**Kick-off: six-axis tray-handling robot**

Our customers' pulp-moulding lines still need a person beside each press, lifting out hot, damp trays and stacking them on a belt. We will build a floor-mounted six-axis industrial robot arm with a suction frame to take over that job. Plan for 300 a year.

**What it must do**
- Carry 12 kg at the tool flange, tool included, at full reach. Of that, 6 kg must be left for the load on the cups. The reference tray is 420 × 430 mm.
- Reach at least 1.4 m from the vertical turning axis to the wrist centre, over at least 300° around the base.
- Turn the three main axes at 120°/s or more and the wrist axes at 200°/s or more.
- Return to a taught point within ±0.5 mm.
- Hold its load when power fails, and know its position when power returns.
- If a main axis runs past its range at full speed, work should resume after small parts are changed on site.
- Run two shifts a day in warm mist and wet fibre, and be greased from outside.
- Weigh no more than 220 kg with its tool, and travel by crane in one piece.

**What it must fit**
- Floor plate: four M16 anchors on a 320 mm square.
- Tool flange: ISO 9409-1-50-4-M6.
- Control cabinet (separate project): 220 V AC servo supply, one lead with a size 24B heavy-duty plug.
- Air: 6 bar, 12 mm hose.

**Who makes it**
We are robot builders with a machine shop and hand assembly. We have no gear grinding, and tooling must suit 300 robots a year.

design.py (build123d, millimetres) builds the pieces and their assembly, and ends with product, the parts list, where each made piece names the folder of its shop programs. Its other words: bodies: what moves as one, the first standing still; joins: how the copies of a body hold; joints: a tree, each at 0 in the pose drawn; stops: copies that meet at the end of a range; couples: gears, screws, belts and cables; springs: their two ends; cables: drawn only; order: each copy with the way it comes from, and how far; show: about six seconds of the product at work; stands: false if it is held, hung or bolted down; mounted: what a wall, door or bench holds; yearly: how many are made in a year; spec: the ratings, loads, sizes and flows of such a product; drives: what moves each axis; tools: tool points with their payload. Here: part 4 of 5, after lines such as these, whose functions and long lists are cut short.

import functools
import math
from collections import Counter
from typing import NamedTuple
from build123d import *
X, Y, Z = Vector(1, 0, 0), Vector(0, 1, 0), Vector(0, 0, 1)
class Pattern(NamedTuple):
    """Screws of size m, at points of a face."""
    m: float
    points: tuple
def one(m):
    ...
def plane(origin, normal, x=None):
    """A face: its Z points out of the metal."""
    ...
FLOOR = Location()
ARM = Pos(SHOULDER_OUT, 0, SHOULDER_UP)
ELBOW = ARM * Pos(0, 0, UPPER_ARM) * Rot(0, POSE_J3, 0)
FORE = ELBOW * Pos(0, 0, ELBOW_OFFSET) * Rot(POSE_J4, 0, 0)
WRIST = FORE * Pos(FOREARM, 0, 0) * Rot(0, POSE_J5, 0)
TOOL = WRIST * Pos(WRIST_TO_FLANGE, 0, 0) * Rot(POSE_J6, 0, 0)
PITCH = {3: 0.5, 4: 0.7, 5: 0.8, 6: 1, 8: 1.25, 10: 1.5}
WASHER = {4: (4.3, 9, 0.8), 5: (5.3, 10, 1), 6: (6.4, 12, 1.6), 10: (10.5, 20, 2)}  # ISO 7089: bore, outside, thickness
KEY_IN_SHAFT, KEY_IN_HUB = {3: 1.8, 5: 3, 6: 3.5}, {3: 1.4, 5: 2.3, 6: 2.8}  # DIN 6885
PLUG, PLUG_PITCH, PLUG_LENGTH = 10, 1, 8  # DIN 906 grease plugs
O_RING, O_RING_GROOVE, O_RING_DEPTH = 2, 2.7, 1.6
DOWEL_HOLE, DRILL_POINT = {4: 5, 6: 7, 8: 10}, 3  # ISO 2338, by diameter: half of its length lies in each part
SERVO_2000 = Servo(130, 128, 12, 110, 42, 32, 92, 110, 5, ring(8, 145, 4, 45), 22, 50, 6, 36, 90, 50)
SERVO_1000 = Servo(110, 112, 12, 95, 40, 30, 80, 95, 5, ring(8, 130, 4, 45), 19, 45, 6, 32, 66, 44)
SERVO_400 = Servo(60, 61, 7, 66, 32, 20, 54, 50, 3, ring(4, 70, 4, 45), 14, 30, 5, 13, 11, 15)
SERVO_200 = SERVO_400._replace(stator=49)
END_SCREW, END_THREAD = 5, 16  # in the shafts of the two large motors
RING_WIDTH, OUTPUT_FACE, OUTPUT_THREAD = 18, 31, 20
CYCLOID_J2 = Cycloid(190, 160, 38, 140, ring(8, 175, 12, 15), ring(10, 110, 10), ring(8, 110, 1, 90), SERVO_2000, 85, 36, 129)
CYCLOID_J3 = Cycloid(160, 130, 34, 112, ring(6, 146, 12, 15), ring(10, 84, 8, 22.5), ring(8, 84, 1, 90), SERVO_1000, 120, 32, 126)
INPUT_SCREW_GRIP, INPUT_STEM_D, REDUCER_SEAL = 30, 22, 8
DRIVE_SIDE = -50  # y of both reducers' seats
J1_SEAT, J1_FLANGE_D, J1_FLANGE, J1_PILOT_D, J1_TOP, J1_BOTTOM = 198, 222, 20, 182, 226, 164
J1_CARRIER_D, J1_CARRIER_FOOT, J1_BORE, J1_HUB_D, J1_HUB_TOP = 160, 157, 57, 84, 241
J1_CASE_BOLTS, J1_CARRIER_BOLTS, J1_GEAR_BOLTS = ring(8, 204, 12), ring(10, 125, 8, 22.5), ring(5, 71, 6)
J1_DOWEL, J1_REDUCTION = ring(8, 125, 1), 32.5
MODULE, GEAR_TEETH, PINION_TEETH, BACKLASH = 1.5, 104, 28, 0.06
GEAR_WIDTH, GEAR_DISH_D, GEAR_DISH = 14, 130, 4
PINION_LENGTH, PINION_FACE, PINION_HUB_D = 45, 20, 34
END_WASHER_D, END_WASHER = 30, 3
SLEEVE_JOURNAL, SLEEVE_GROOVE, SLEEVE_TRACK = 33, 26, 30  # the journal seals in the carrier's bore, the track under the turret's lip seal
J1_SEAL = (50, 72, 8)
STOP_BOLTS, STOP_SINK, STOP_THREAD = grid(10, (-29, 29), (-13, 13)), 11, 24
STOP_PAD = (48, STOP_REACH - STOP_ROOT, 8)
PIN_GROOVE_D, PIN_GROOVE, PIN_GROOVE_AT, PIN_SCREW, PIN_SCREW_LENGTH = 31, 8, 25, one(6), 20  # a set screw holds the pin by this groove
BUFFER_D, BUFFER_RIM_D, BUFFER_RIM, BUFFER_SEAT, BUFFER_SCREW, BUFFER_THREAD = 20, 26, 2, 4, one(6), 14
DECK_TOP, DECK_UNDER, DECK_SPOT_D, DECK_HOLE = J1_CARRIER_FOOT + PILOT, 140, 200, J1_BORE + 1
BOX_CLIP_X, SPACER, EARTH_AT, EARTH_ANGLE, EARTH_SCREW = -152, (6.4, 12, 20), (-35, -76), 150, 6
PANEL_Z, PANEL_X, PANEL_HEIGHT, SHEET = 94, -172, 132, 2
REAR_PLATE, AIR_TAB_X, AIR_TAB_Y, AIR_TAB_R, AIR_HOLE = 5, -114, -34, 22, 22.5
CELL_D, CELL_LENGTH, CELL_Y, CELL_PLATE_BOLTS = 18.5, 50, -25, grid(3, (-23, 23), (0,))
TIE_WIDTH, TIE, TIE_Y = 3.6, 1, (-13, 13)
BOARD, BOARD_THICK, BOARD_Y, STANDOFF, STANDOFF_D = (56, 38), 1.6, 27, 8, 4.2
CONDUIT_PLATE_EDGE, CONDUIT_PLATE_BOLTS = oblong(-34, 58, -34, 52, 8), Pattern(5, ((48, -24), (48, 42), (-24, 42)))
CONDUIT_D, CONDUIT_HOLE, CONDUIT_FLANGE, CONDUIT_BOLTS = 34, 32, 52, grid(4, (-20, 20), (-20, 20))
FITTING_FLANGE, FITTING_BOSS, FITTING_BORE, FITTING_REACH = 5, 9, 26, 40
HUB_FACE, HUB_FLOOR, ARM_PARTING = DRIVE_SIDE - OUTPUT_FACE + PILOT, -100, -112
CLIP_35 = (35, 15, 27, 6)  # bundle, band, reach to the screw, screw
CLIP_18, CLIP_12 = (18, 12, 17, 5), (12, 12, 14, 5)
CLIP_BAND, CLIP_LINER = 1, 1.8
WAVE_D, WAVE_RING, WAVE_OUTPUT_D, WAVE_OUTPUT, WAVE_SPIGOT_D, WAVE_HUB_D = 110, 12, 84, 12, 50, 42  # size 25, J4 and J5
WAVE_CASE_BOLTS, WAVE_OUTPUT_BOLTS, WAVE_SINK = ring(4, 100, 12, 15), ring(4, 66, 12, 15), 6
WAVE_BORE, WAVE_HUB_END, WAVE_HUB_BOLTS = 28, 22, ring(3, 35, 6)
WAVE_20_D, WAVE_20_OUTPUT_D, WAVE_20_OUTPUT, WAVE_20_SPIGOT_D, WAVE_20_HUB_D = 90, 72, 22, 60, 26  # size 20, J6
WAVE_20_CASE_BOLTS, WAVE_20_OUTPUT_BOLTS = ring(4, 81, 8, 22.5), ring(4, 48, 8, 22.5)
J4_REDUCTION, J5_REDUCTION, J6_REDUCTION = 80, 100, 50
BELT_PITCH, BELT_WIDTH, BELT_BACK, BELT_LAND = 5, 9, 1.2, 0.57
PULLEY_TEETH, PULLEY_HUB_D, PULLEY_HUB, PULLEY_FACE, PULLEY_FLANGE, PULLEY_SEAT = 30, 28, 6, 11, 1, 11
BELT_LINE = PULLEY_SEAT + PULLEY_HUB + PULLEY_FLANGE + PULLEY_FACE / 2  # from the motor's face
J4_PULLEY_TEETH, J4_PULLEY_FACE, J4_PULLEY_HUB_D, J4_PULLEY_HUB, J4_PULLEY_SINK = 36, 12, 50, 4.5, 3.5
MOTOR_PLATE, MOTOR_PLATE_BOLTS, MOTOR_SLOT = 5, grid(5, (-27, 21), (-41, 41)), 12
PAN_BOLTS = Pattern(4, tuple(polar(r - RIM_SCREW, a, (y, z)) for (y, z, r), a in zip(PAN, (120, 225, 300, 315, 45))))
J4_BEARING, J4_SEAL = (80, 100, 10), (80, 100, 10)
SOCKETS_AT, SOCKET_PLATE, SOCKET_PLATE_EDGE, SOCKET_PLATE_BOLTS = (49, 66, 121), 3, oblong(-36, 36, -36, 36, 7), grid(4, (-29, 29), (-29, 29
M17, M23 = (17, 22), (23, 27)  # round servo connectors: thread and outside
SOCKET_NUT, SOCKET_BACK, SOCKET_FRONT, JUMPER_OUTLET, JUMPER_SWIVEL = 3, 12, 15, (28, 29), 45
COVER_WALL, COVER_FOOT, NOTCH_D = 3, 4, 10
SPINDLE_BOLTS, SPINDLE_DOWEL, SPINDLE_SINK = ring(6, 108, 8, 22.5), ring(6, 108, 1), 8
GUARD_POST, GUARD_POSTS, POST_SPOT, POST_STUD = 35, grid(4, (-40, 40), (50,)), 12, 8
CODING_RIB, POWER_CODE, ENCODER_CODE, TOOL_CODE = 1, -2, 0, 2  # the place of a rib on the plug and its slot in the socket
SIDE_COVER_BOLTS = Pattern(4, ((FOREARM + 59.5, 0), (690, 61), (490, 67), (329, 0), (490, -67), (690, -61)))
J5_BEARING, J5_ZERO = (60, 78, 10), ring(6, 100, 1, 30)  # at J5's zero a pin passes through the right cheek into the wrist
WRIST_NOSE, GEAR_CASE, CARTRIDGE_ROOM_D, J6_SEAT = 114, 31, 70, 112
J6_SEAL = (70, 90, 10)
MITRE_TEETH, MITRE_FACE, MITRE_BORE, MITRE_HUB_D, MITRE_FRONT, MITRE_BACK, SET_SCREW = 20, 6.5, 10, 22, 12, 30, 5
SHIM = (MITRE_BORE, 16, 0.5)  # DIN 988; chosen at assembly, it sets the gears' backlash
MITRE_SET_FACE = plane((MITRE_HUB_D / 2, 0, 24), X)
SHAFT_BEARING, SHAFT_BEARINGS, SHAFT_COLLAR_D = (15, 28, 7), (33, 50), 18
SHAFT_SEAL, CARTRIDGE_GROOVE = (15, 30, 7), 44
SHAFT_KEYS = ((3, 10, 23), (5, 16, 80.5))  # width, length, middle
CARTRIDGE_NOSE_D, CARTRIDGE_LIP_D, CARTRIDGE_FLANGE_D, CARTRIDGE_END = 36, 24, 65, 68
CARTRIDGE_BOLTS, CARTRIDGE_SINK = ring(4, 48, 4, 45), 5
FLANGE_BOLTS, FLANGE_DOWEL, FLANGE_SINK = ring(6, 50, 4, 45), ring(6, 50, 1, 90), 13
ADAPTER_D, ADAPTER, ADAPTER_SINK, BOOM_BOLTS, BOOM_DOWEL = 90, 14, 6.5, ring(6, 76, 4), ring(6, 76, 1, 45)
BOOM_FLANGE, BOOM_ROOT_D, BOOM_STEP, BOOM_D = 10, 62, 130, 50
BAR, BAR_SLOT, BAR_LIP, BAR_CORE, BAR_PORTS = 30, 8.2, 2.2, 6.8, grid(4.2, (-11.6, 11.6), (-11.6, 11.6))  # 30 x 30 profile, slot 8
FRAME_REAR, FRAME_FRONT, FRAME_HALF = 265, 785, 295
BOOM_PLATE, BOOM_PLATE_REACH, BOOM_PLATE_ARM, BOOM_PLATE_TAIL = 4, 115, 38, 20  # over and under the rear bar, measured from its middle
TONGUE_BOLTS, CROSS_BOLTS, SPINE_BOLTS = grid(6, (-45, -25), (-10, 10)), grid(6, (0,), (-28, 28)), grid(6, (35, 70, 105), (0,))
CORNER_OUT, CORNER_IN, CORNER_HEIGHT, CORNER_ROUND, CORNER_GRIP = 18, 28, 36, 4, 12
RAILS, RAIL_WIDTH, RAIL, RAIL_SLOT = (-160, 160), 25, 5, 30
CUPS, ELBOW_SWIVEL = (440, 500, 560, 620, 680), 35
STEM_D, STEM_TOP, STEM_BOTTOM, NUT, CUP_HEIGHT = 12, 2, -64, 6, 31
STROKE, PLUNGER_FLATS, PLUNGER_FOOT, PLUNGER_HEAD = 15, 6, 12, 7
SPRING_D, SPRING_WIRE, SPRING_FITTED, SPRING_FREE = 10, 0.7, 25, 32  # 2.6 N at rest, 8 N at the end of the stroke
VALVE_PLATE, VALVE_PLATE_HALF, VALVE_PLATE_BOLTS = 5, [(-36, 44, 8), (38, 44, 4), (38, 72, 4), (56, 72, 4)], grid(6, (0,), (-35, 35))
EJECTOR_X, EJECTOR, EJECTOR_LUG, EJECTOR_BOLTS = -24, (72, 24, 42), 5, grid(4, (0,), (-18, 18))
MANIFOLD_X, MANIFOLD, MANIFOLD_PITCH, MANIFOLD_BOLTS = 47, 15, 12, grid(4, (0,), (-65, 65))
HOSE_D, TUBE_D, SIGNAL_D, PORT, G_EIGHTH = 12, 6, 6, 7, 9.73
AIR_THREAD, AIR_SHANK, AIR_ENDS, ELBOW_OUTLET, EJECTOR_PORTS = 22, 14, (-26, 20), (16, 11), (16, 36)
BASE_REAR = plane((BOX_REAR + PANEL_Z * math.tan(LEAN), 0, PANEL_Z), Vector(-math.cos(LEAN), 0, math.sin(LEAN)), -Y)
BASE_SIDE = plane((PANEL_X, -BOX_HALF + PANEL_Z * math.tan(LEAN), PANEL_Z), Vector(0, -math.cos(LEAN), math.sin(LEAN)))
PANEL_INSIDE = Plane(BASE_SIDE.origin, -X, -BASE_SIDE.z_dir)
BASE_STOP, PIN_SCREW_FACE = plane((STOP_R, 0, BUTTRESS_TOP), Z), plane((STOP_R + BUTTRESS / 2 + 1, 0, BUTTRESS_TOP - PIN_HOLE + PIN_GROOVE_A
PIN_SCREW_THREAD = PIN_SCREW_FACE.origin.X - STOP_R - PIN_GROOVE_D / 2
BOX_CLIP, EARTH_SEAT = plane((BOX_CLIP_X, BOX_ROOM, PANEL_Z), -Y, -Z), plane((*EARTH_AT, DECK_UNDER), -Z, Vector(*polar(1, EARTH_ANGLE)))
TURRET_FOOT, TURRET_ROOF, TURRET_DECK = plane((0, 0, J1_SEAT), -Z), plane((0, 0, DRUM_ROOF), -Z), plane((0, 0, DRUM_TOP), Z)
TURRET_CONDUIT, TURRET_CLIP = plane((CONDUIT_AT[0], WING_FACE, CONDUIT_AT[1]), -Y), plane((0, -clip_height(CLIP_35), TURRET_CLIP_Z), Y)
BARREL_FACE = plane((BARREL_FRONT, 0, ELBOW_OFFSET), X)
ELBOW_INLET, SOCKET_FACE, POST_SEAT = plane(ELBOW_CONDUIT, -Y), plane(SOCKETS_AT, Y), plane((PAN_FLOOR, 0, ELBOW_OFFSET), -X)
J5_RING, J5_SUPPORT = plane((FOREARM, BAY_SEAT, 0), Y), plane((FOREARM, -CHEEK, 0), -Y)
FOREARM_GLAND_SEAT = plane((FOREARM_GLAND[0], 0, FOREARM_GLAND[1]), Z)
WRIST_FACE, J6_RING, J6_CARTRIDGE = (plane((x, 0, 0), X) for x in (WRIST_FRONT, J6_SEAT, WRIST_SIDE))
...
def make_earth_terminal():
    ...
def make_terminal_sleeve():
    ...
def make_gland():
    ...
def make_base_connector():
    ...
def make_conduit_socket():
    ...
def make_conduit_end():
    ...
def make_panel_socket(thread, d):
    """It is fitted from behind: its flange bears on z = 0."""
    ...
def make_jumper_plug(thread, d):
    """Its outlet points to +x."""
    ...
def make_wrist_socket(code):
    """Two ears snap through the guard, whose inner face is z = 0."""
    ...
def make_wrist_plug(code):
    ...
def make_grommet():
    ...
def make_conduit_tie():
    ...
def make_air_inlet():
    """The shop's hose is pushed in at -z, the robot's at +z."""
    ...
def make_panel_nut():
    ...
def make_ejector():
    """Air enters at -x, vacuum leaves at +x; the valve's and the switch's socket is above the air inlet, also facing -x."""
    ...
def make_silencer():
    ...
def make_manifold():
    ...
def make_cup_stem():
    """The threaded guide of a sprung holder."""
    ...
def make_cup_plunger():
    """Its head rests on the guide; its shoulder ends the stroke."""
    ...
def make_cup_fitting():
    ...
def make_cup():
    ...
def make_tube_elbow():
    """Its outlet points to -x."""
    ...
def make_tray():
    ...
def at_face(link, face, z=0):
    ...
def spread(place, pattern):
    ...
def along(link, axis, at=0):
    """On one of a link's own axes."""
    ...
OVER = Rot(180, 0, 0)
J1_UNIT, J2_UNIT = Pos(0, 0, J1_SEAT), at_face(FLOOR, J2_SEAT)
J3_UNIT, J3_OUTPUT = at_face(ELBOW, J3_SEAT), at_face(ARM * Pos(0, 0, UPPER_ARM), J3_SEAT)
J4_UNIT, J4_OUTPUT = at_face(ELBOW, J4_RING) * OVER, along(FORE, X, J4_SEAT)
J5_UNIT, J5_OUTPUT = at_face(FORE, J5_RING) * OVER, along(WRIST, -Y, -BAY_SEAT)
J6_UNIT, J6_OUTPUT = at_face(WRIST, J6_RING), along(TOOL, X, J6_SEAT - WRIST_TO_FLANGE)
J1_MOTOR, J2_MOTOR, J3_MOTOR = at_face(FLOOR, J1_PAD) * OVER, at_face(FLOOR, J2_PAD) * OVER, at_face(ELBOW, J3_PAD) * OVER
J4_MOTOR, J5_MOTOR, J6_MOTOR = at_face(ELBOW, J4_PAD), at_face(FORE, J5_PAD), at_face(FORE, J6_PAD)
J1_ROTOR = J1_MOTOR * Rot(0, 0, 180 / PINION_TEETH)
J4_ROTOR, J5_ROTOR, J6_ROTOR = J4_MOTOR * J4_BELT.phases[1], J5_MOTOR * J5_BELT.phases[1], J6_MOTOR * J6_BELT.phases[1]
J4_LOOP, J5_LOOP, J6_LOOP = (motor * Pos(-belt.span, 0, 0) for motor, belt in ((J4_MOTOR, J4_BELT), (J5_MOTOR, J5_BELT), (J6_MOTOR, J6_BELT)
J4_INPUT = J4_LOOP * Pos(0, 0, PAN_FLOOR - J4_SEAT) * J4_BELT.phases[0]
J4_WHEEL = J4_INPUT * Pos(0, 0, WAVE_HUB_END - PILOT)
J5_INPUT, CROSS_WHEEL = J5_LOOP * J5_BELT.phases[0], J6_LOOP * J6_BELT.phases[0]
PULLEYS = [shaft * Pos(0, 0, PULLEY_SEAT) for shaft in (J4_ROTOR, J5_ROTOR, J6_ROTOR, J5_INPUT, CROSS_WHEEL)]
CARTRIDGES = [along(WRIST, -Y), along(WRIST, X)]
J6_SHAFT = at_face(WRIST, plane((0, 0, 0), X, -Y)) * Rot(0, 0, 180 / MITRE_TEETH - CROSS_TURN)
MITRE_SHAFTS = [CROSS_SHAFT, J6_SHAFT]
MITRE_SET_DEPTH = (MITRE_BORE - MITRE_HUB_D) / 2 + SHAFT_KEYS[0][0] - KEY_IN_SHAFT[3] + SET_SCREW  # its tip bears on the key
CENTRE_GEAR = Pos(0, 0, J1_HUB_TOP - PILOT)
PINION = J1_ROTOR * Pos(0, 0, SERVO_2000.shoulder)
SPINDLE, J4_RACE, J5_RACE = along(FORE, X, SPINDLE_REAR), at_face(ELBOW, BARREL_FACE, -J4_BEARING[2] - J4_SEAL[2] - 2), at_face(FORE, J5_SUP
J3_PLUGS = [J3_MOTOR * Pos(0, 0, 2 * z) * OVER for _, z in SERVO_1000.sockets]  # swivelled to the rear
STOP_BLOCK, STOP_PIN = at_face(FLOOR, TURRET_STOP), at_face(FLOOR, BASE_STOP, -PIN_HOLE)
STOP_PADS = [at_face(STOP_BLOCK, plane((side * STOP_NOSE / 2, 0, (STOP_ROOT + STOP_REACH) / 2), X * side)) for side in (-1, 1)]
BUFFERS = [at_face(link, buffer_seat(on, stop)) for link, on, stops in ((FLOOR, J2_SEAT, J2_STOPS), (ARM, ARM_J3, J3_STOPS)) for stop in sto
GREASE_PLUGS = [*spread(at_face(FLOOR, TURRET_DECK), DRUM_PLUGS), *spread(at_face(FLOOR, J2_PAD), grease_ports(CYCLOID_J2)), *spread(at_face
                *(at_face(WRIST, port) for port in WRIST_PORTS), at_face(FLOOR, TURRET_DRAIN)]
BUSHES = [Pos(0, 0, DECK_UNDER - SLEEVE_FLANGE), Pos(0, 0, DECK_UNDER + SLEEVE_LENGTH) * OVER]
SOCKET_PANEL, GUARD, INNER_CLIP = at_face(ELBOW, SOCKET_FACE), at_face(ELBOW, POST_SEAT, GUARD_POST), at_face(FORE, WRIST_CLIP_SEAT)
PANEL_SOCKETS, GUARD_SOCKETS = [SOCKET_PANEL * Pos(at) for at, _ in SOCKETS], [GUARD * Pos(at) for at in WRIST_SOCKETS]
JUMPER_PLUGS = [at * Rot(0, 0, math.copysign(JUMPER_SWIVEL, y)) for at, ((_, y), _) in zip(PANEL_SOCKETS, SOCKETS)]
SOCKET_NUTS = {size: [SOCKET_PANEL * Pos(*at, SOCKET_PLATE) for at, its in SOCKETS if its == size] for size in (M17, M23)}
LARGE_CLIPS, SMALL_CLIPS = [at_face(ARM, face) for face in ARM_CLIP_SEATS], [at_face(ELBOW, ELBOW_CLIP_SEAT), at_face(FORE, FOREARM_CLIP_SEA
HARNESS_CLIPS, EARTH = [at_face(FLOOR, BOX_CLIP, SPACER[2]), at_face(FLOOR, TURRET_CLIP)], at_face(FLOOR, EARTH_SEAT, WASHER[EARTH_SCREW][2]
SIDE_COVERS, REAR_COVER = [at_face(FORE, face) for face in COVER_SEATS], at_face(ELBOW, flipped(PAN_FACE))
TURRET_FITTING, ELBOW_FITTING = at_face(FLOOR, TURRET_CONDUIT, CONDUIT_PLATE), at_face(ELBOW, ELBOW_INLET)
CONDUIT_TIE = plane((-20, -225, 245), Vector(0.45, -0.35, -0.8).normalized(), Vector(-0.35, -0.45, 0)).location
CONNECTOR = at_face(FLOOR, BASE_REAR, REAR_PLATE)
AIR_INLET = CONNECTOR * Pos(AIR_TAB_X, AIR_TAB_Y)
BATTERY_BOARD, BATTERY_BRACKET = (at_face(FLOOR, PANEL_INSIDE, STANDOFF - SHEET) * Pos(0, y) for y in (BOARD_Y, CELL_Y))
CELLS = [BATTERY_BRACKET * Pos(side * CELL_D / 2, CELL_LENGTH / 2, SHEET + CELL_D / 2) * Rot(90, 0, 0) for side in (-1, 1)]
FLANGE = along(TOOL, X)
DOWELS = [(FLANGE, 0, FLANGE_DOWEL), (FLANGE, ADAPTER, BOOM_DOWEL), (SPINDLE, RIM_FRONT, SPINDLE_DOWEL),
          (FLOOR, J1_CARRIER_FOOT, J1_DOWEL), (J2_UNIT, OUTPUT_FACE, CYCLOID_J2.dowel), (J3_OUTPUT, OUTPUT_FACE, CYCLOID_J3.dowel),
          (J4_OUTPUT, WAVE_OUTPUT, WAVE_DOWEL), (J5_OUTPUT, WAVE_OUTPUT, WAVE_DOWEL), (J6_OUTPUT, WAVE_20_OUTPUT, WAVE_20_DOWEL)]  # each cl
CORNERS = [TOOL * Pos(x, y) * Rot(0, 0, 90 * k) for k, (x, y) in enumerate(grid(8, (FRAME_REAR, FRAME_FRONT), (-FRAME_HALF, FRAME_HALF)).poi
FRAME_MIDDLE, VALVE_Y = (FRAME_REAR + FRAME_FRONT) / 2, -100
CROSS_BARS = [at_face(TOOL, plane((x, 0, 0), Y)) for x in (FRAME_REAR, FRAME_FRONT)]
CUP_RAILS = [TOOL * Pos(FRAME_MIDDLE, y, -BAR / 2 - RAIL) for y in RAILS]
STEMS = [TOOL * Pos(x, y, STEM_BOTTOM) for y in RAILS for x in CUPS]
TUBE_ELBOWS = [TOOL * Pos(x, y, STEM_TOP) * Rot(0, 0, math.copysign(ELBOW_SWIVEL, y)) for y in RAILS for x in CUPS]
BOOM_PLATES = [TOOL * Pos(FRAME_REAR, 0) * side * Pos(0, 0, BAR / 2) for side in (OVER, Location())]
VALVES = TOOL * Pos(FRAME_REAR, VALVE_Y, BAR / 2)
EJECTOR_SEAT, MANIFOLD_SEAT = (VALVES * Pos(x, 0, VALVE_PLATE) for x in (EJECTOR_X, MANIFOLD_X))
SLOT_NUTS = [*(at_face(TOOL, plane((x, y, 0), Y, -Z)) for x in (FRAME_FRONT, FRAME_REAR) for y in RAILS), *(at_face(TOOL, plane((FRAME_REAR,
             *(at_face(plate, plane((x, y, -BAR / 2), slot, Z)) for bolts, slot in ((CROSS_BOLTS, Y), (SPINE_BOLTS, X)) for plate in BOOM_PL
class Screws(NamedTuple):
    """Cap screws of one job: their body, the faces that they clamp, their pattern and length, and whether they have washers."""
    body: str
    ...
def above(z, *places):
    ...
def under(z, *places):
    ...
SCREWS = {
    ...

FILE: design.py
    "J1 case": Screws("turret", under(J1_FLANGE, J1_UNIT), J1_CASE_BOLTS, 35),
    "centre gear": Screws("J1 input", above(GEAR_WIDTH - GEAR_DISH, CENTRE_GEAR), J1_GEAR_BOLTS, 16),
    "pinion": Screws("J1 rotor", above(PINION_LENGTH + END_WASHER, PINION), one(END_SCREW), 16),
    "J1 motor": Screws("turret", under(SERVO_2000.flange, J1_MOTOR), SERVO_2000.bolts, 25),
    "turret stop": Screws("turret", above(-STOP_SINK, STOP_BLOCK), STOP_BOLTS, 30),
    "turret clip": Screws("turret", above(2 * CLIP_BAND, HARNESS_CLIPS[1]), clip_screw(CLIP_35), 12, True),
    "conduit plate": Screws("turret", [TURRET_FITTING], CONDUIT_PLATE_BOLTS, 12),
    "turret fitting": Screws("turret", above(FITTING_FLANGE, TURRET_FITTING), CONDUIT_BOLTS, 10),
    "J2 case": Screws("turret", above(RING_WIDTH, J2_UNIT), CYCLOID_J2.case_bolts, 35),
    "J2 input": Screws("J2 rotor", above(SERVO_2000.shaft + INPUT_SCREW_GRIP, J2_MOTOR), one(END_SCREW), 40),
    "J2 motor": Screws("turret", under(SERVO_2000.flange, J2_MOTOR), SERVO_2000.bolts, 25),
    "J2 buffers": Screws("turret", above(BUFFER_SEAT, *BUFFERS[:2]), BUFFER_SCREW, 16),
    "J3 buffers": Screws("upper arm", above(BUFFER_SEAT, *BUFFERS[2:]), BUFFER_SCREW, 16),
    "J2 hub": Screws("upper arm", above(DRIVE_SIDE - HUB_FLOOR, J2_UNIT), CYCLOID_J2.output_bolts, 35, True),
    "J3 hub": Screws("upper arm", above(DRIVE_SIDE - HUB_FLOOR, J3_OUTPUT), CYCLOID_J3.output_bolts, 35, True),
    "arm clips": Screws("upper arm", above(2 * CLIP_BAND, *LARGE_CLIPS), clip_screw(CLIP_35), 12, True),
    "J3 case": Screws("elbow", above(RING_WIDTH, J3_UNIT), CYCLOID_J3.case_bolts, 30),
    "J3 input": Screws("J3 rotor", above(SERVO_1000.shaft + INPUT_SCREW_GRIP, J3_MOTOR), one(END_SCREW), 40),
    "J3 motor": Screws("elbow", under(SERVO_1000.flange, J3_MOTOR), SERVO_1000.bolts, 25),
    "elbow fitting": Screws("elbow", above(FITTING_FLANGE, ELBOW_FITTING), CONDUIT_BOLTS, 12),
    "elbow clip": Screws("elbow", above(2 * CLIP_BAND, SMALL_CLIPS[0]), clip_screw(CLIP_12), 10, True),
    "socket plate": Screws("elbow", above(SOCKET_PLATE, SOCKET_PANEL), SOCKET_PLATE_BOLTS, 10),
    "guard": Screws("elbow", above(SHEET, GUARD), GUARD_POSTS, 10),
    "J4 ring": Screws("elbow", under(WAVE_RING, J4_UNIT), WAVE_CASE_BOLTS, 20),
    "J4 output": Screws("forearm", under(WAVE_RING - 2 - WAVE_SINK, J4_OUTPUT), WAVE_OUTPUT_BOLTS, 25),
    "J4 pulley": Screws("J4 input", above(J4_PULLEY_WIDTH - J4_PULLEY_SINK, J4_WHEEL), WAVE_HUB_BOLTS, 16),
    "J4 motor": Screws("elbow", under(SERVO_400.flange, J4_MOTOR), SERVO_400.bolts, 12),
    "J4 plate": Screws("elbow", above(MOTOR_PLATE, J4_MOTOR), MOTOR_PLATE_BOLTS, 14, True),
    "back cover": Screws("elbow", above(COVER_FOOT, REAR_COVER), mirrored(PAN_BOLTS), 12, True),
    "spindle": Screws("forearm", under(-RIM_BACK - SPINDLE_SINK, SPINDLE), SPINDLE_BOLTS, 25),
    "J5 ring": Screws("forearm", under(WAVE_RING, J5_UNIT), WAVE_CASE_BOLTS, 20),
    "J5 output": Screws("wrist", under(WAVE_RING - 2 - WAVE_SINK, J5_OUTPUT), WAVE_OUTPUT_BOLTS, 25),
    "J5 motor": Screws("forearm", under(SERVO_400.flange, J5_MOTOR), SERVO_400.bolts, 12),
    "J5 plate": Screws("forearm", above(MOTOR_PLATE, J5_MOTOR), MOTOR_PLATE_BOLTS, 14, True),
    "J6 motor": Screws("forearm", under(SERVO_200.flange, J6_MOTOR), SERVO_200.bolts, 12),
    "J6 plate": Screws("forearm", above(MOTOR_PLATE, J6_MOTOR), MOTOR_PLATE_BOLTS, 14, True),
    "side covers": Screws("forearm", above(COVER_FOOT, *SIDE_COVERS), SIDE_COVER_BOLTS, 12, True),
    "forearm clip": Screws("forearm", above(2 * CLIP_BAND, SMALL_CLIPS[1]), clip_screw(CLIP_12), 10, True),
    "wrist clip": Screws("forearm", above(2 * CLIP_BAND, INNER_CLIP), clip_screw(CLIP_18), 10, True),
    "cross cartridge": Screws("wrist", above(CARTRIDGE_END - CARTRIDGE_SINK, CARTRIDGES[0]), CARTRIDGE_BOLTS, 25),
    "J6 cartridge": Screws("wrist", above(CARTRIDGE_END - CARTRIDGE_SINK, CARTRIDGES[1]), CARTRIDGE_BOLTS, 25),
    "J6 ring": Screws("wrist", above(WAVE_RING, J6_UNIT), WAVE_20_CASE_BOLTS, 20),
    "flange": Screws("tool", above(-FLANGE_SINK, FLANGE), WAVE_20_OUTPUT_BOLTS, 20),
    "adapter": Screws("tool", above(ADAPTER - ADAPTER_SINK, FLANGE), FLANGE_BOLTS, 16),
    "boom": Screws("tool", above(ADAPTER + BOOM_FLANGE, FLANGE), BOOM_BOLTS, 20),
    "boom plates": Screws("tool", above(BOOM_PLATE, *BOOM_PLATES), Pattern(6, CROSS_BOLTS.points + SPINE_BOLTS.points), 12),
    "tongue": Screws("tool", above(BOOM_PLATE, *BOOM_PLATES), TONGUE_BOLTS, 12),
    "corners": Screws("tool", [at_face(corner, back, CORNER_GRIP - CORNER_OUT - CORNER_IN) for corner in CORNERS for back in CORNER_BACKS], one(8), 25),
    "rails": Screws("tool", under(0, *CUP_RAILS), shifted(RAIL_BOLTS, -FRAME_MIDDLE), 12),
    "valve plate": Screws("tool", above(VALVE_PLATE, VALVES), VALVE_PLATE_BOLTS, 12),
    "ejector": Screws("tool", above(EJECTOR_LUG, EJECTOR_SEAT), EJECTOR_BOLTS, 10),
    "manifold": Screws("tool", above(MANIFOLD, MANIFOLD_SEAT), MANIFOLD_BOLTS, 20),
}


def screw_places(m, length):
    return [place for job in SCREWS.values() if (job.pattern.m, job.length) == (m, length) for place in job.places]


def washer_places(m):
    return [place for job in SCREWS.values() if job.washer and job.pattern.m == m for place in job.seats]


def dowel_places(d):
    return [at for place, z, pattern in DOWELS if pattern.m == d for at in spread(place * Pos(0, 0, z - DOWEL_HOLE[d]), pattern)]


# Each ring is named by its groove's diameter; the stock ring is up to 2 % smaller, and stretched on
J1_O_RING, J2_O_RING, J3_O_RING, SLEEVE_O_RING, CARTRIDGE_O_RING = (d - 2 * O_RING_DEPTH for d in (J1_PILOT_D, CYCLOID_J2.pilot_d, CYCLOID_J3.pilot_d, J1_BORE, CARTRIDGE_NOSE_D))

if __name__ == "__main__":
    side_cover, sleeve_bush, buffer, motor_plate = make_side_cover(), make_sleeve_bush(), make_buffer(), make_motor_plate()
    cartridge, mitre_shaft, mitre_gear, pulley = make_cartridge(), make_mitre_shaft(), make_mitre_gear(), make_pulley()
    corner_block, side_bar, cup_rail, slot_nut, thin_nut = make_corner_block(), make_side_bar(), make_cup_rail(), make_slot_nut(), make_thin_nut()
    stem, plunger, cup_fitting, cup, tube_elbow, grease_plug = make_cup_stem(), make_cup_plunger(), make_cup_fitting(), make_cup(), make_tube_elbow(), make_grease_plug()
    wave_ring, wave_output, boom_plate = make_wave_ring(), make_wave_output(), make_boom_plate()
    assembly = Compound(children=[
        FLOOR * make_base(),  # Base-1
        FLOOR * make_turret(),  # Turret-1
        ARM * make_upper_arm(),  # Upper arm-1
        ELBOW * make_elbow_housing(),  # Elbow housing-1
        FORE * make_forearm(),  # Forearm-1
        WRIST * make_wrist_housing(),  # Wrist housing-1
        *[at * side_cover for at in SIDE_COVERS],  # Side cover
        REAR_COVER * make_back_cover(),  # Back cover-1
        # Base
        at_face(FLOOR, BASE_REAR) * make_connector_plate(),  # Connector plate-1
        CONNECTOR * make_base_connector(),  # Base connector-1
        AIR_INLET * make_air_inlet(),  # Air inlet-1
        AIR_INLET * Pos(0, 0, -REAR_PLATE) * OVER * make_panel_nut(),  # Panel nut-1
        at_face(FLOOR, BASE_SIDE) * make_battery_panel(),  # Battery panel-1
        *[at_face(FLOOR, PANEL_INSIDE, -SHEET) * Pos(x, y) * make_tube(STANDOFF_D, 3, STANDOFF) for x, y in STANDOFFS],  # Standoff
        BATTERY_BOARD * make_battery_board(),  # Battery board-1
        BATTERY_BRACKET * make_battery_bracket(),  # Battery bracket-1
        *[at * make_tube(CELL_D, 0, CELL_LENGTH) for at in CELLS],  # Cell
        *[BATTERY_BRACKET * Pos(0, y, SHEET) * make_cable_tie() for y in TIE_Y],  # Cable tie
        # J1
        J1_UNIT * make_j1_carrier(),  # J1 reducer carrier-1
        J1_UNIT * make_j1_case(),  # J1 reducer case-1
        J1_UNIT * make_j1_input(),  # J1 reducer input-1
        J1_UNIT * Pos(0, 0, REDUCER_SEAL) * make_o_ring(J1_O_RING),  # J1 O-ring-1
        CENTRE_GEAR * make_centre_gear(),  # Centre gear-1
        PINION * make_j1_pinion(),  # J1 pinion-1
        PINION * Pos(0, 0, PINION_LENGTH) * make_end_washer(),  # End washer-1
        Pos(0, 0, DECK_UNDER) * make_j1_sleeve(),  # J1 sleeve-1
        Pos(0, 0, DECK_UNDER + SLEEVE_GROOVE) * make_o_ring(SLEEVE_O_RING),  # Sleeve O-ring-1
        *[at * sleeve_bush for at in BUSHES],  # Sleeve bush
        at_face(FLOOR, TURRET_ROOF, -J1_SEAL[2] - 1) * make_shaft_seal(J1_SEAL),  # J1 seal-1
        STOP_BLOCK * make_stop_block(),  # Stop block-1
        *[at * make_stop_pad() for at in STOP_PADS],  # Stop pad
        STOP_PIN * make_stop_pin(),  # Stop pin-1
        at_face(FLOOR, PIN_SCREW_FACE, PIN_SCREW_LENGTH - PIN_SCREW_THREAD) * make_set_screw(PIN_SCREW.m, PIN_SCREW_LENGTH),  # Pin set screw-1
        # J2 and J3
        J2_UNIT * make_cycloid_case(CYCLOID_J2),  # J2 reducer case-1
        J2_UNIT * make_cycloid_output(CYCLOID_J2),  # J2 reducer output-1
        J2_MOTOR * make_cycloid_input(CYCLOID_J2),  # J2 reducer input-1
        J2_UNIT * Pos(0, 0, -REDUCER_SEAL) * make_o_ring(J2_O_RING),  # J2 O-ring-1
        J3_UNIT * make_cycloid_case(CYCLOID_J3),  # J3 reducer case-1
        J3_OUTPUT * make_cycloid_output(CYCLOID_J3),  # J3 reducer output-1
        J3_MOTOR * make_cycloid_input(CYCLOID_J3),  # J3 reducer input-1
        J3_UNIT * Pos(0, 0, -REDUCER_SEAL) * make_o_ring(J3_O_RING),  # J3 O-ring-1
        *[at * buffer for at in BUFFERS[:2]],  # Buffer
        *[at * make_j3_buffer() for at in BUFFERS[2:]],  # J3 buffer
        *[at * grease_plug for at in GREASE_PLUGS],  # Grease plug
        # Motors
        *[at * make_servo_stator(SERVO_2000) for at in (J1_MOTOR, J2_MOTOR)],  # 2 kW stator
        *[at * make_servo_rotor(SERVO_2000) for at in (J1_ROTOR, J2_MOTOR)],  # 2 kW rotor
        *[at * make_servo_brake(SERVO_2000) for at in (J1_MOTOR, J2_MOTOR)],  # 2 kW brake
        *[at * make_servo_encoder(SERVO_2000) for at in (J1_MOTOR, J2_MOTOR)],  # 2 kW encoder
        *[at * make_servo_plug(SERVO_2000, 0) for at in (J1_MOTOR, J2_MOTOR)],  # 2 kW power plug
        *[at * make_servo_plug(SERVO_2000, 1) for at in (J1_MOTOR, J2_MOTOR)],  # 2 kW encoder plug
        *[at * make_o_ring(SERVO_2000.pilot_d) for at in above(O_RING_DEPTH / 2, J1_MOTOR, J2_MOTOR)],  # 2 kW O-ring
        J3_MOTOR * make_servo_stator(SERVO_1000),  # 1 kW stator-1
        J3_MOTOR * make_servo_rotor(SERVO_1000),  # 1 kW rotor-1
        J3_MOTOR * make_servo_brake(SERVO_1000),  # 1 kW brake-1
        J3_MOTOR * make_servo_encoder(SERVO_1000),  # 1 kW encoder-1
        J3_PLUGS[0] * make_servo_plug(SERVO_1000, 0),  # 1 kW power plug-1
        J3_PLUGS[1] * make_servo_plug(SERVO_1000, 1),  # 1 kW encoder plug-1
        J3_MOTOR * Pos(0, 0, O_RING_DEPTH / 2) * make_o_ring(SERVO_1000.pilot_d),  # 1 kW O-ring-1
        *[at * make_servo_stator(SERVO_400) for at in (J4_MOTOR, J5_MOTOR)],  # 400 W stator
        *[at * make_servo_rotor(SERVO_400) for at in (J4_ROTOR, J5_ROTOR)],  # 400 W rotor
        *[at * make_servo_brake(SERVO_400) for at in (J4_MOTOR, J5_MOTOR)],  # 400 W brake
        *[at * make_servo_encoder(SERVO_400) for at in (J4_MOTOR, J5_MOTOR)],  # 400 W encoder
        *[at * make_servo_plug(SERVO_400, 0) for at in (J4_MOTOR, J5_MOTOR)],  # 400 W power plug
        *[at * make_servo_plug(SERVO_400, 1) for at in (J4_MOTOR, J5_MOTOR)],  # 400 W encoder plug
        J6_MOTOR * make_servo_stator(SERVO_200),  # 200 W stator-1
        J6_ROTOR * make_servo_rotor(SERVO_200),  # 200 W rotor-1
        J6_MOTOR * make_servo_brake(SERVO_200),  # 200 W brake-1
        J6_MOTOR * make_servo_encoder(SERVO_200),  # 200 W encoder-1
        J6_MOTOR * make_servo_plug(SERVO_200, 0),  # 200 W power plug-1
        J6_MOTOR * make_servo_plug(SERVO_200, 1),  # 200 W encoder plug-1
        # Belt stages
        *[at * motor_plate for at in (J4_MOTOR, J5_MOTOR, J6_MOTOR)],  # Motor plate
        *[at * pulley for at in PULLEYS],  # Pulley
        *[at_face(at, face, tip + SET_SCREW - PULLEY_HUB_D / 2) * make_set_screw() for at in PULLEYS for face, tip in PULLEY_SET_SCREWS],  # Pulley set screw
        J4_WHEEL * make_j4_pulley(),  # J4 pulley-1
        J4_LOOP * Pos(0, 0, BELT_LINE) * make_belt(J4_BELT),  # J4 belt-1
        J5_LOOP * Pos(0, 0, BELT_LINE) * make_belt(J5_BELT),  # J5 belt-1
        J6_LOOP * Pos(0, 0, BELT_LINE) * make_belt(J6_BELT),  # J6 belt-1
        # J4
        J4_UNIT * wave_ring,  # J4 reducer ring-1
        J4_OUTPUT * wave_output,  # J4 reducer output-1
        J4_INPUT * OVER * make_wave_hollow_input(),  # J4 wave generator-1
        SPINDLE * make_j4_spindle(),  # J4 spindle-1
        SPINDLE * Pos(0, 0, LINER_SEAT) * OVER * make_j4_liner(),  # J4 liner-1
        J4_RACE * make_bearing_ring(J4_BEARING, True),  # J4 bearing outer ring-1
        J4_RACE * make_bearing_ring(J4_BEARING, False),  # J4 bearing inner ring-1
        J4_RACE * make_bearing_balls(J4_BEARING),  # J4 bearing balls-1
        at_face(ELBOW, BARREL_FACE) * OVER * make_shaft_seal(J4_SEAL),  # J4 seal-1
        # J5 and J6
        J5_UNIT * wave_ring,  # J5 reducer ring-1
        J5_OUTPUT * wave_output,  # J5 reducer output-1
        J5_INPUT * OVER * make_wave_shaft_input(),  # J5 wave generator-1

        J5_RACE * make_bearing_ring(J5_BEARING, True),  # J5 bearing outer ring-1
        J5_RACE * make_bearing_ring(J5_BEARING, False),  # J5 bearing inner ring-1
        J5_RACE * make_bearing_balls(J5_BEARING),  # J5 bearing balls-1
        at_face(FORE, J5_SUPPORT) * Pos(J5_ZERO.points[0]) * make_zero_plug(),  # Zero plug-1
        *[at * cartridge for at in CARTRIDGES],  # Cartridge
        *[at * mitre_shaft for at in MITRE_SHAFTS],  # Mitre shaft
        *[at * mitre_gear for at in MITRE_SHAFTS],  # Mitre gear
        *[at * make_ring(*SHIM) for at in above(MITRE_BACK, *MITRE_SHAFTS)],  # Shim
        *[at_face(at, MITRE_SET_FACE, MITRE_SET_DEPTH) * make_set_screw() for at in MITRE_SHAFTS],  # Gear set screw
        *[at * Pos(MITRE_BORE / 2 - KEY_IN_SHAFT[3], 0, SHAFT_KEYS[0][2]) * make_key(*SHAFT_KEYS[0][:2]) for at in MITRE_SHAFTS],  # Gear key
        *[at * Pos(SERVO_200.shaft_d / 2 - KEY_IN_SHAFT[5], 0, SHAFT_KEYS[1][2]) * make_key(*SHAFT_KEYS[1][:2]) for at in MITRE_SHAFTS],  # Drive key
        *[at * Pos(0, 0, z) * make_small_bearing(False) for at in MITRE_SHAFTS for z in SHAFT_BEARINGS],  # Shaft bearing inner ring
        *[at * Pos(0, 0, z) * make_small_bearing(True) for at in CARTRIDGES for z in SHAFT_BEARINGS],  # Shaft bearing outer ring
        *[at * make_circlip() for at in above(CIRCLIP_AT, *CARTRIDGES)],  # Circlip
        *[at * make_o_ring(CARTRIDGE_O_RING) for at in above(CARTRIDGE_GROOVE, *CARTRIDGES)],  # Cartridge O-ring
        *[at * make_shaft_seal(SHAFT_SEAL) for at in under(-CARTRIDGE_END, *CARTRIDGES)],  # Shaft seal
        J6_UNIT * make_wave_20_ring(),  # J6 reducer ring-1
        J6_OUTPUT * make_wave_20_output(),  # J6 reducer output-1
        J6_SHAFT * Pos(0, 0, J6_SEAT) * make_wave_20_input(),  # J6 wave generator-1
        at_face(WRIST, WRIST_FACE) * OVER * make_shaft_seal(J6_SEAL),  # J6 seal-1
        FLANGE * make_tool_flange(),  # Tool flange-1
        # Harness
        at_face(FLOOR, TURRET_CONDUIT) * make_conduit_plate(),  # Conduit plate-1
        *[at * make_conduit_socket() for at in (TURRET_FITTING, ELBOW_FITTING)],  # Conduit socket
        *[at * make_conduit_end() for at in (TURRET_FITTING, ELBOW_FITTING)],  # Straight conduit end
        CONDUIT_TIE * make_conduit_tie(),  # Conduit tie-1
        SOCKET_PANEL * make_socket_plate(),  # Socket plate-1
        PANEL_SOCKETS[0] * make_panel_socket(*M17),  # Panel socket-1
        *[at * make_panel_socket(*M17) for at in PANEL_SOCKETS[1::2]],  # Encoder socket
        PANEL_SOCKETS[2] * make_panel_socket(*M23),  # J3 power socket-1
        *[at * make_ring(*M17, SOCKET_NUT) for at in SOCKET_NUTS[M17]],  # Socket nut
        *[at * make_ring(*M23, SOCKET_NUT) for at in SOCKET_NUTS[M23]],  # J3 socket nut
        JUMPER_PLUGS[0] * make_jumper_plug(*M17),  # Jumper plug-1
        *[at * make_jumper_plug(*M17) for at in JUMPER_PLUGS[1::2]],  # Encoder jumper plug
        JUMPER_PLUGS[2] * make_jumper_plug(*M23),  # J3 jumper plug-1
        *[at * make_guard_post() for at in spread(at_face(ELBOW, POST_SEAT), GUARD_POSTS)],  # Guard post
        GUARD * make_pulley_guard(),  # Pulley guard-1
        GUARD * make_grommet(),  # Grommet-1
        *[at * make_wrist_socket(POWER_CODE) for at in GUARD_SOCKETS[:4:2]],  # Wrist socket
        *[at * make_wrist_plug(POWER_CODE) for at in GUARD_SOCKETS[:4:2]],  # Wrist plug
        *[at * make_wrist_socket(ENCODER_CODE) for at in GUARD_SOCKETS[1::2]],  # Wrist encoder socket
        *[at * make_wrist_plug(ENCODER_CODE) for at in GUARD_SOCKETS[1::2]],  # Wrist encoder plug
        GUARD_SOCKETS[4] * make_wrist_socket(TOOL_CODE),  # Tool lead socket-1
        GUARD_SOCKETS[4] * make_wrist_plug(TOOL_CODE),  # Tool lead plug-1
        INNER_CLIP * make_p_clip(CLIP_18),  # Wrist clip-1
        at_face(FORE, FOREARM_GLAND_SEAT) * make_gland(),  # Gland-1
        *[at * make_p_clip(CLIP_35) for at in LARGE_CLIPS],  # Conduit clip
        *[at * make_p_clip(CLIP_12) for at in SMALL_CLIPS],  # Hose clip
        *[at * make_p_clip(CLIP_35) for at in HARNESS_CLIPS],  # Harness clip
        at_face(FLOOR, BOX_CLIP) * Pos(clip_screw(CLIP_35).points[0]) * make_ring(*SPACER),  # Spacer-1
        at_face(FLOOR, EARTH_SEAT) * make_ring(*WASHER[EARTH_SCREW]),  # Earth washer-1
        EARTH * make_earth_terminal(),  # Earth terminal-1
        EARTH * make_terminal_sleeve(),  # Terminal sleeve-1
        # Suction tool
        FLANGE * make_tool_adapter(),  # Tool adapter-1
        FLANGE * Pos(0, 0, ADAPTER) * make_boom(),  # Boom-1
        *[at * boom_plate for at in BOOM_PLATES],  # Boom plate
        along(TOOL, X, FRAME_MIDDLE) * make_spine(),  # Spine-1
        along(TOOL, X, FRAME_FRONT - BAR / 2 + BAR_LIP) * make_button_screw(),  # Spine screw-1
        CROSS_BARS[0] * make_rear_bar(),  # Rear bar-1
        CROSS_BARS[1] * make_front_bar(),  # Front bar-1
        *[at_face(TOOL, plane((FRAME_MIDDLE, y, 0), X)) * side_bar for y in (-FRAME_HALF, FRAME_HALF)],  # Side bar
        *[at * corner_block for at in CORNERS],  # Corner block
        *[at * slot_nut for at in SLOT_NUTS],  # Slot nut
        *[at * cup_rail for at in CUP_RAILS],  # Cup rail
        *[at * stem for at in STEMS],  # Cup stem
        *[at * plunger for at in STEMS],  # Cup plunger
        *[at * make_ring(SPRING_D - 2 * SPRING_WIRE, SPRING_D, SPRING_FITTED) for at in above(PLUNGER_FOOT, *STEMS)],  # Cup spring
        *[at * thin_nut for z in (-RAIL - NUT, 0) for at in above(z - BAR / 2 - STEM_BOTTOM, *STEMS)],  # Stem nut
        *[at * cup_fitting for at in STEMS],  # Cup fitting
        *[at * cup for at in STEMS],  # Suction cup
        *[at * tube_elbow for at in TUBE_ELBOWS],  # Tube elbow
        VALVES * make_valve_plate(),  # Valve plate-1
        EJECTOR_SEAT * make_ejector(),  # Ejector-1
        at_face(EJECTOR_SEAT, EJECTOR_EXHAUST) * make_silencer(),  # Silencer-1
        MANIFOLD_SEAT * make_manifold(),  # Manifold-1
        TOOL * Pos(CUPS[len(CUPS) // 2], 0, STEM_BOTTOM - CUP_HEIGHT) * make_tray(),  # Pulp tray-1
        # Dowels, cap screws and washers
        *[at * make_dowel(6) for at in dowel_places(6)],  # Dowel
        *[at * make_dowel(8) for at in dowel_places(8)],  # Link dowel
        *[at * make_dowel(4) for at in dowel_places(4)],  # Wrist dowel
        *[at * make_cap_screw(3, 6) for at in screw_places(3, 6)],  # Screw M3x6
        *[at * make_cap_screw(3, 16) for at in screw_places(3, 16)],  # Screw M3x16
        *[at * make_cap_screw(4, 10) for at in screw_places(4, 10)],  # Screw M4x10
        *[at * make_cap_screw(4, 12) for at in screw_places(4, 12)],  # Screw M4x12
        *[at * make_cap_screw(4, 20) for at in screw_places(4, 20)],  # Screw M4x20
        *[at * make_cap_screw(4, 25) for at in screw_places(4, 25)],  # Screw M4x25
        *[at * make_cap_screw(5, 10) for at in screw_places(5, 10)],  # Screw M5x10
        *[at * make_cap_screw(5, 12) for at in screw_places(5, 12)],  # Screw M5x12
        *[at * make_cap_screw(5, 14) for at in screw_places(5, 14)],  # Screw M5x14
        *[at * make_cap_screw(5, 16) for at in screw_places(5, 16)],  # Screw M5x16
        *[at * make_cap_screw(5, 40) for at in screw_places(5, 40)],  # Screw M5x40
        *[at * make_cap_screw(6, 12) for at in screw_places(6, 12)],  # Screw M6x12
        *[at * make_cap_screw(6, 16) for at in screw_places(6, 16)],  # Screw M6x16
        *[at * make_cap_screw(6, 20) for at in screw_places(6, 20)],  # Screw M6x20
        *[at * make_cap_screw(6, 25) for at in screw_places(6, 25)],  # Screw M6x25
        *[at * make_cap_screw(6, 30) for at in screw_places(6, 30)],  # Screw M6x30
        *[at * make_cap_screw(8, 25) for at in screw_places(8, 25)],  # Screw M8x25
        *[at * make_cap_screw(8, 35) for at in screw_places(8, 35)],  # Screw M8x35
        *[at * make_cap_screw(10, 30) for at in screw_places(10, 30)],  # Screw M10x30
        *[at * make_cap_screw(10, 35) for at in screw_places(10, 35)],  # Screw M10x35
        *[at * make_ring(*WASHER[4]) for at in washer_places(4)],  # Washer M4
        *[at * make_ring(*WASHER[5]) for at in washer_places(5)],  # Washer M5
        *[at * make_ring(*WASHER[6]) for at in washer_places(6)],  # Washer M6
        *[at * make_ring(*WASHER[10]) for at in washer_places(10)],  # Washer M10
    ])

# ---- The list of pieces


def copies(name, count):
    return [f"{name}-{k + 1}" for k in range(count)]


def pick(name, *numbers):
    return [f"{name}-{k}" for k in numbers]


def numbered(kinds):
    """The copies of each job; those of one size are numbered through."""
    used, names = Counter(), {}
    for title, name in kinds.items():
        names[title] = [f"{name}-{used[name] + k + 1}" for k in range(len(SCREWS[title].seats))]
        used[name] += len(names[title])
    return names


SCREW_NAMES = numbered({title: job.name for title, job in SCREWS.items()})
WASHER_NAMES = numbered({title: f"Washer M{job.pattern.m}" for title, job in SCREWS.items() if job.washer})


def xyz(v):
    return [round(c, 4) for c in v]


def spot(place, x=0, y=0, z=0):
    return xyz((place * Pos(x, y, z)).position)


def way(place, axis=Z):
    """The direction in which a place's own axis points."""
    return xyz((place * Pos(axis)).position - place.position)


def threads(face, pattern, depth, pitch=None, male=False):
    return [{"male": male, "d": pattern.m, "pitch": pitch or PITCH[pattern.m], "from": spot(face.location, x, y), "to": spot(face.location, x, y, -depth)} for x, y in pattern.points]


def made(name, material, finish):
    return {name: {"folder": name.lower().replace(" ", "_"), "material": material, "finish": finish}}


def bought(name, sold_as, material, finish, grams, **more):
    return {name: {"bought": sold_as, "material": material, "finish": finish, "grams": grams, **more}}


def coded_pair(name, coding):
    rating = f"8 poles, coding {coding}, 9 A 250 V"
    return bought(f"{name} socket", f"snap-in panel receptacle, {rating}", "PA6", "black plastic", 4) | bought(f"{name} plug", f"latching plug, {rating}", "PA6", "black plastic", 3)


ELBOW_SOCKETS, ELBOW_NUTS = ["Panel socket-1", *copies("Encoder socket", 2), "J3 power socket-1"], [*copies("Socket nut", 3), "J3 socket nut-1"]
ELBOW_PLUGS = ["Jumper plug-1", *copies("Encoder jumper plug", 2), "J3 jumper plug-1"]
CODED_SOCKETS, CODED_PLUGS = ([*copies(f"Wrist {half}", 2), *copies(f"Wrist encoder {half}", 2), f"Tool lead {half}-1"] for half in ("socket", "plug"))
WHITE, BLACK, COVER_BLUE = "#e6e5df paint", "#17181a paint", "#b4c3e0 paint"
# The A356 castings come from the foundry aged to T6, the iron ones stress-relieved; neither is a step of the shop
IRON, A356, AL, HARD_AL, S235, C45, GEAR_STEEL, SHEET_STEEL, ABS = "ductile iron", "aluminium A356", "aluminium 6061-T6", "aluminium 7075-T6", "mild steel S235", "steel C45", "case-hardening steel 16MnCr5", "steel DC01", "ABS"


def servo(size, motor, rating, grams):
    sold_as = f"AC servo motor {size} 220 V {rating} at 3000 rpm, 5000 rpm top, {motor.frame} mm frame, with shaft seal, 24 V brake and 17-bit absolute encoder"
    tapped = {"threads": threads(top(motor.shaft), one(END_SCREW), END_THREAD)} if motor.frame > 60 else {}
    return (bought(f"{size} stator", sold_as, "steel", BLACK, grams[0]) | bought(f"{size} rotor", sold_as, "steel", "steel", grams[1], **tapped)
            | bought(f"{size} brake", sold_as, "steel", BLACK, grams[2]) | bought(f"{size} encoder", sold_as, "aluminium", BLACK, grams[3])
            | bought(f"{size} power plug", f"angled keyed plug for {size} servo, 6 poles: three phases, earth and brake", "aluminium", "#2a2b2e paint", grams[4])
            | bought(f"{size} encoder plug", f"angled keyed plug for {size} servo, 7 poles: encoder and its battery", "aluminium", "#2a2b2e paint", grams[5]))


def cycloid(joint, unit, rating, grams):
    sold_as = f"cycloidal reducer {unit.d} mm, {unit.ratio} to 1, {rating} N m, with main bearings, output seal and input gear"
    return (bought(f"{joint} reducer case", sold_as, "steel", BLACK, grams[0]) | bought(f"{joint} reducer input", sold_as, "steel", "steel", grams[2])
            | bought(f"{joint} reducer output", sold_as, "steel", "blackened steel", grams[1], threads=threads(top(OUTPUT_FACE), unit.output_bolts, OUTPUT_THREAD)))


def wave(joint, sold_as, grams, output=(), generator=()):
    return (bought(f"{joint} reducer ring", sold_as, "steel", "steel", grams[0]) | bought(f"{joint} reducer output", sold_as, "steel", "steel", grams[1], threads=list(output))
            | bought(f"{joint} wave generator", sold_as, "steel", "steel", grams[2], threads=list(generator)))


def bearing(joint, size, rating, grams):
    sold_as = "thin section bearing {} x {} x {}, radial, sealed, {} kN".format(*size, rating)
    return {name: entry for part, g in zip(("outer ring", "inner ring", "balls"), grams) for name, entry in bought(f"{joint} bearing {part}", sold_as, "bearing steel", "steel", g).items()}


def seal(joint, size, grams):
    return bought(f"{joint} seal", "rotary shaft seal {} x {} x {}, type A, nbr".format(*size), "rubber NBR", "black rubber", grams)


def belt(joint, loop, grams):
    return bought(f"{joint} belt", f"timing belt round-tooth {BELT_PITCH} mm, {BELT_WIDTH} wide, endless, {loop.teeth * BELT_PITCH} long", "rubber CR", "black rubber", grams, flexible=True)


def clip(name, size, grams):
    return bought(name, f"cushioned loop clamp for a {size[0]} mm bundle, {size[1]} wide, M{size[3]} screw", "steel", "zinc steel", grams)


J1_REDUCER = f"hollow cycloidal reducer {J1_FLANGE_D} mm, {J1_REDUCTION} to 1, 490 N m, with main bearings and output seal"
CONDUIT_THREAD = threads(top(FITTING_BOSS), one(CONDUIT_HOLE), FITTING_BOSS, 1.5, True)
RING_TERMINAL = f"crimp ring terminal M{EARTH_SCREW}, yellow, 4-6 mm2"
SUCTION_CUP = "bellows suction cup 30 mm, 1.5 folds, silicone, G1/8 male, 24 N"
CUP_HOLDER = f"non-rotating sprung holder for a suction cup, M12x1, stroke {STROKE}, G1/8 female, M5 port, with its spring {SPRING_WIRE} x {SPRING_D} x {SPRING_FREE} free"
PIECES = (
    made("Base", IRON, BLACK) | made("Turret", IRON, WHITE) | made("Upper arm", A356, WHITE) | made("Elbow housing", A356, WHITE)
    | made("Forearm", A356, WHITE) | made("Wrist housing", A356, WHITE) | made("Side cover", ABS, COVER_BLUE) | made("Back cover", ABS, WHITE)
    | made("Connector plate", S235, BLACK) | made("Battery panel", SHEET_STEEL, BLACK) | made("Battery bracket", SHEET_STEEL, "zinc steel") | made("Battery board", "FR4", "green")
    | made("Centre gear", GEAR_STEEL, "steel") | made("J1 pinion", GEAR_STEEL, "steel") | made("End washer", SHEET_STEEL, "blackened steel") | made("J1 sleeve", C45, "steel")
    | made("Stop block", C45, "blackened steel") | made("Motor plate", S235, "zinc steel") | made("Conduit plate", S235, WHITE)
    | made("Stop pin", S235, "blackened steel") | made("Buffer", S235, "blackened steel") | made("J3 buffer", S235, "blackened steel")
    | made("Socket plate", SHEET_STEEL, WHITE) | made("Pulley guard", SHEET_STEEL, "zinc steel") | made("Sleeve bush", "acetal (POM)", "white plastic")
    | made("J4 pulley", AL, "aluminium") | made("J4 spindle", HARD_AL, WHITE) | made("J4 liner", "acetal (POM)", "white plastic")
    | made("Cartridge", HARD_AL, "black anodised aluminium") | made("Mitre shaft", C45, "steel") | made("Tool flange", C45, "blackened steel")
    | made("Tool adapter", AL, "black anodised aluminium") | made("Boom", AL, "black anodised aluminium") | made("Corner block", AL, "#3f6fd0 anodised aluminium")
    | made("Rear bar", "aluminium 6063-T6", "aluminium") | made("Front bar", "aluminium 6063-T6", "aluminium") | made("Side bar", "aluminium 6063-T6", "aluminium")
    | made("Spine", "aluminium 6063-T6", "aluminium") | made("Boom plate", AL, "aluminium") | made("Cup rail", AL, "aluminium") | made("Valve plate", AL, "aluminium")
    | servo("2 kW", SERVO_2000, "6.4 N m", (5000, 1900, 1500, 400, 110, 90)) | servo("1 kW", SERVO_1000, "3.2 N m", (2700, 1000, 850, 300, 80, 70))
    | servo("400 W", SERVO_400, "1.27 N m", (780, 300, 380, 120, 10, 10)) | servo("200 W", SERVO_200, "0.64 N m", (500, 200, 380, 120, 10, 10))
    | bought("J1 reducer case", J1_REDUCER, "steel", BLACK, 5000)
    | bought("J1 reducer carrier", J1_REDUCER, "steel", "steel", 8700, threads=threads(bottom(J1_CARRIER_FOOT - J1_SEAT), J1_CARRIER_BOLTS, 22))
    | bought("J1 reducer input", J1_REDUCER, "steel", "steel", 900, threads=threads(top(J1_HUB_TOP - J1_SEAT), J1_GEAR_BOLTS, 12))
    | cycloid("J2", CYCLOID_J2, 780, (3300, 5700, 300)) | cycloid("J3", CYCLOID_J3, 410, (2300, 3650, 350))
    | wave("J4", f"hollow strain wave reducer size 25, high-torque series, {J4_REDUCTION} to 1, 82 N m, with crossed roller bearing", (350, 750, 250), generator=threads(bottom(-WAVE_HUB_END), WAVE_HUB_BOLTS, 8))
    | wave("J5", f"strain wave reducer size 25, high-torque series, {J5_REDUCTION} to 1, 87 N m, with crossed roller bearing and input shaft", (350, 750, 280))
    | wave("J6", f"strain wave reducer size 20, {J6_REDUCTION} to 1, 25 N m, with crossed roller bearing", (280, 400, 180), output=threads(top(WAVE_20_OUTPUT), WAVE_20_OUTPUT_BOLTS, 10))
    | bearing("J4", J4_BEARING, 15, (75, 60, 15)) | bearing("J5", J5_BEARING, 11.4, (52, 42, 11))
    | seal("J1", J1_SEAL, 28) | seal("J4", J4_SEAL, 45) | seal("J6", J6_SEAL, 40) | seal("Shaft", SHAFT_SEAL, 6)
    | belt("J4", J4_BELT, 14) | belt("J5", J5_BELT, 29) | belt("J6", J6_BELT, 22)
    | bought("Pulley", f"timing pulley round-tooth {BELT_PITCH} mm, {PULLEY_TEETH} teeth, for {BELT_WIDTH} wide, bore 14 with keyway", "aluminium", "aluminium", 55,
             threads=[t for face, _ in PULLEY_SET_SCREWS for t in threads(face, one(4), (PULLEY_HUB_D - SERVO_400.shaft_d) / 2)])
    | bought("Mitre gear", f"hardened mitre gear module {MODULE}, {MITRE_TEETH} teeth, bore {MITRE_BORE} with keyway", "steel", "blackened steel", 50, threads=threads(MITRE_SET_FACE, one(4), (MITRE_HUB_D - MITRE_BORE) / 2))
    | bought("Gear key", "round-ended feather key, 3 square and 10 long", "steel", "steel", 0.7) | bought("Drive key", "round-ended feather key, 5 square and 16 long", "steel", "steel", 3)
    | bought("Circlip", "bore circlip DIN 472 28 x 1.2", "spring steel", "blackened steel", 1.8, flexible=True)
    | bought("Grease plug", "taper plug DIN906 M10x1, steel, hexagon socket 5", "steel", "blackened steel", 4, threads=threads(Plane.XY, one(PLUG), PLUG_LENGTH, PLUG_PITCH, True))
    | bought("Zero plug", f"push-in plug for a {J5_ZERO.m} mm hole", "TPE", "black rubber", 0.4)
    | bought("Stop pad", "polyurethane buffer pad {} x {} x {}".format(*STOP_PAD), "TPU", "black rubber", 9)
    | bought("Shim", "shim ring {} x {} x {}, steel, DIN 988".format(*SHIM), "steel", "steel", 0.5)
    | bought("Spacer", "aluminium round spacer M6 x {2}, plain, outside {1}".format(*SPACER), "aluminium", "aluminium", 4.4)
    | bought("Earth terminal", RING_TERMINAL, "copper", "tin", 1.9) | bought("Terminal sleeve", RING_TERMINAL, "PVC", "#e3c21a plastic", 0.2)
    | bought("Base connector", "heavy-duty bulkhead connector size 24B with two latches, 6 contacts 40 A and 24 of 20 A at 500 V, earth, and 50 signal contacts", "aluminium", "#8b8f93 paint", 420)
    | bought("Air inlet", f"bulkhead push-in union for {HOSE_D} mm hose at both ends, M{AIR_THREAD}x1", "brass", "nickel", 70, threads=threads(Plane.XY, one(AIR_THREAD), AIR_SHANK, 1, True))
    | bought("Panel nut", f"panel nut M{AIR_THREAD}x1", "brass", "nickel", 8, threads=threads(top(5), one(AIR_THREAD), 5, 1))
    | bought("Cell", "lithium thionyl chloride cell ER18505 3.6 V 4 Ah, with leads and keyed plug", "steel", "#7a4fa0 plastic", 28)
    | bought("Cable tie", f"cable tie {TIE_WIDTH} x 150, nylon", "PA6", "white plastic", 1, flexible=True)
    | bought("Conduit socket", "square conduit flange, threaded M32x1.5", "aluminium", BLACK, 35, threads=threads(top(FITTING_BOSS), one(CONDUIT_HOLE), FITTING_BOSS, 1.5))
    | bought("Straight conduit end", f"straight swivel fitting M32x1.5 for {CONDUIT_D} mm corrugated conduit, with a sealing insert that grips the leads", "PA6", "black plastic", 35, threads=CONDUIT_THREAD)
    | bought("Conduit tie", f"cable tie {TIE_WIDTH} x 150, nylon", "PA6", "white plastic", 1, flexible=True)
    | bought("Panel socket", "round servo socket M17x1, rear mounting, keyed, 7 poles, 14 A 630 V, screened, IP67", "zinc", "nickel", 25, threads=threads(top(SOCKET_FRONT), one(M17[0]), SOCKET_FRONT, 1, True))
    | bought("Encoder socket", "round signal socket M17x1, rear mounting, keyed, 12 poles, 3 A 60 V, screened, IP67", "zinc", "nickel", 25, threads=threads(top(SOCKET_FRONT), one(M17[0]), SOCKET_FRONT, 1, True))
    | bought("J3 power socket", "round servo socket M23x1, rear mounting, keyed, 6 poles for 2.5 mm2, 28 A 630 V, screened, IP67", "zinc", "nickel", 45, threads=threads(top(SOCKET_FRONT), one(M23[0]), SOCKET_FRONT, 1, True))
    | bought("Socket nut", "knurled ring nut M17x1 of the servo socket", "brass", "nickel", 4, threads=threads(top(SOCKET_NUT), one(M17[0]), SOCKET_NUT, 1))
    | bought("J3 socket nut", "knurled ring nut M23x1 of the servo socket", "brass", "nickel", 4, threads=threads(top(SOCKET_NUT), one(M23[0]), SOCKET_NUT, 1))
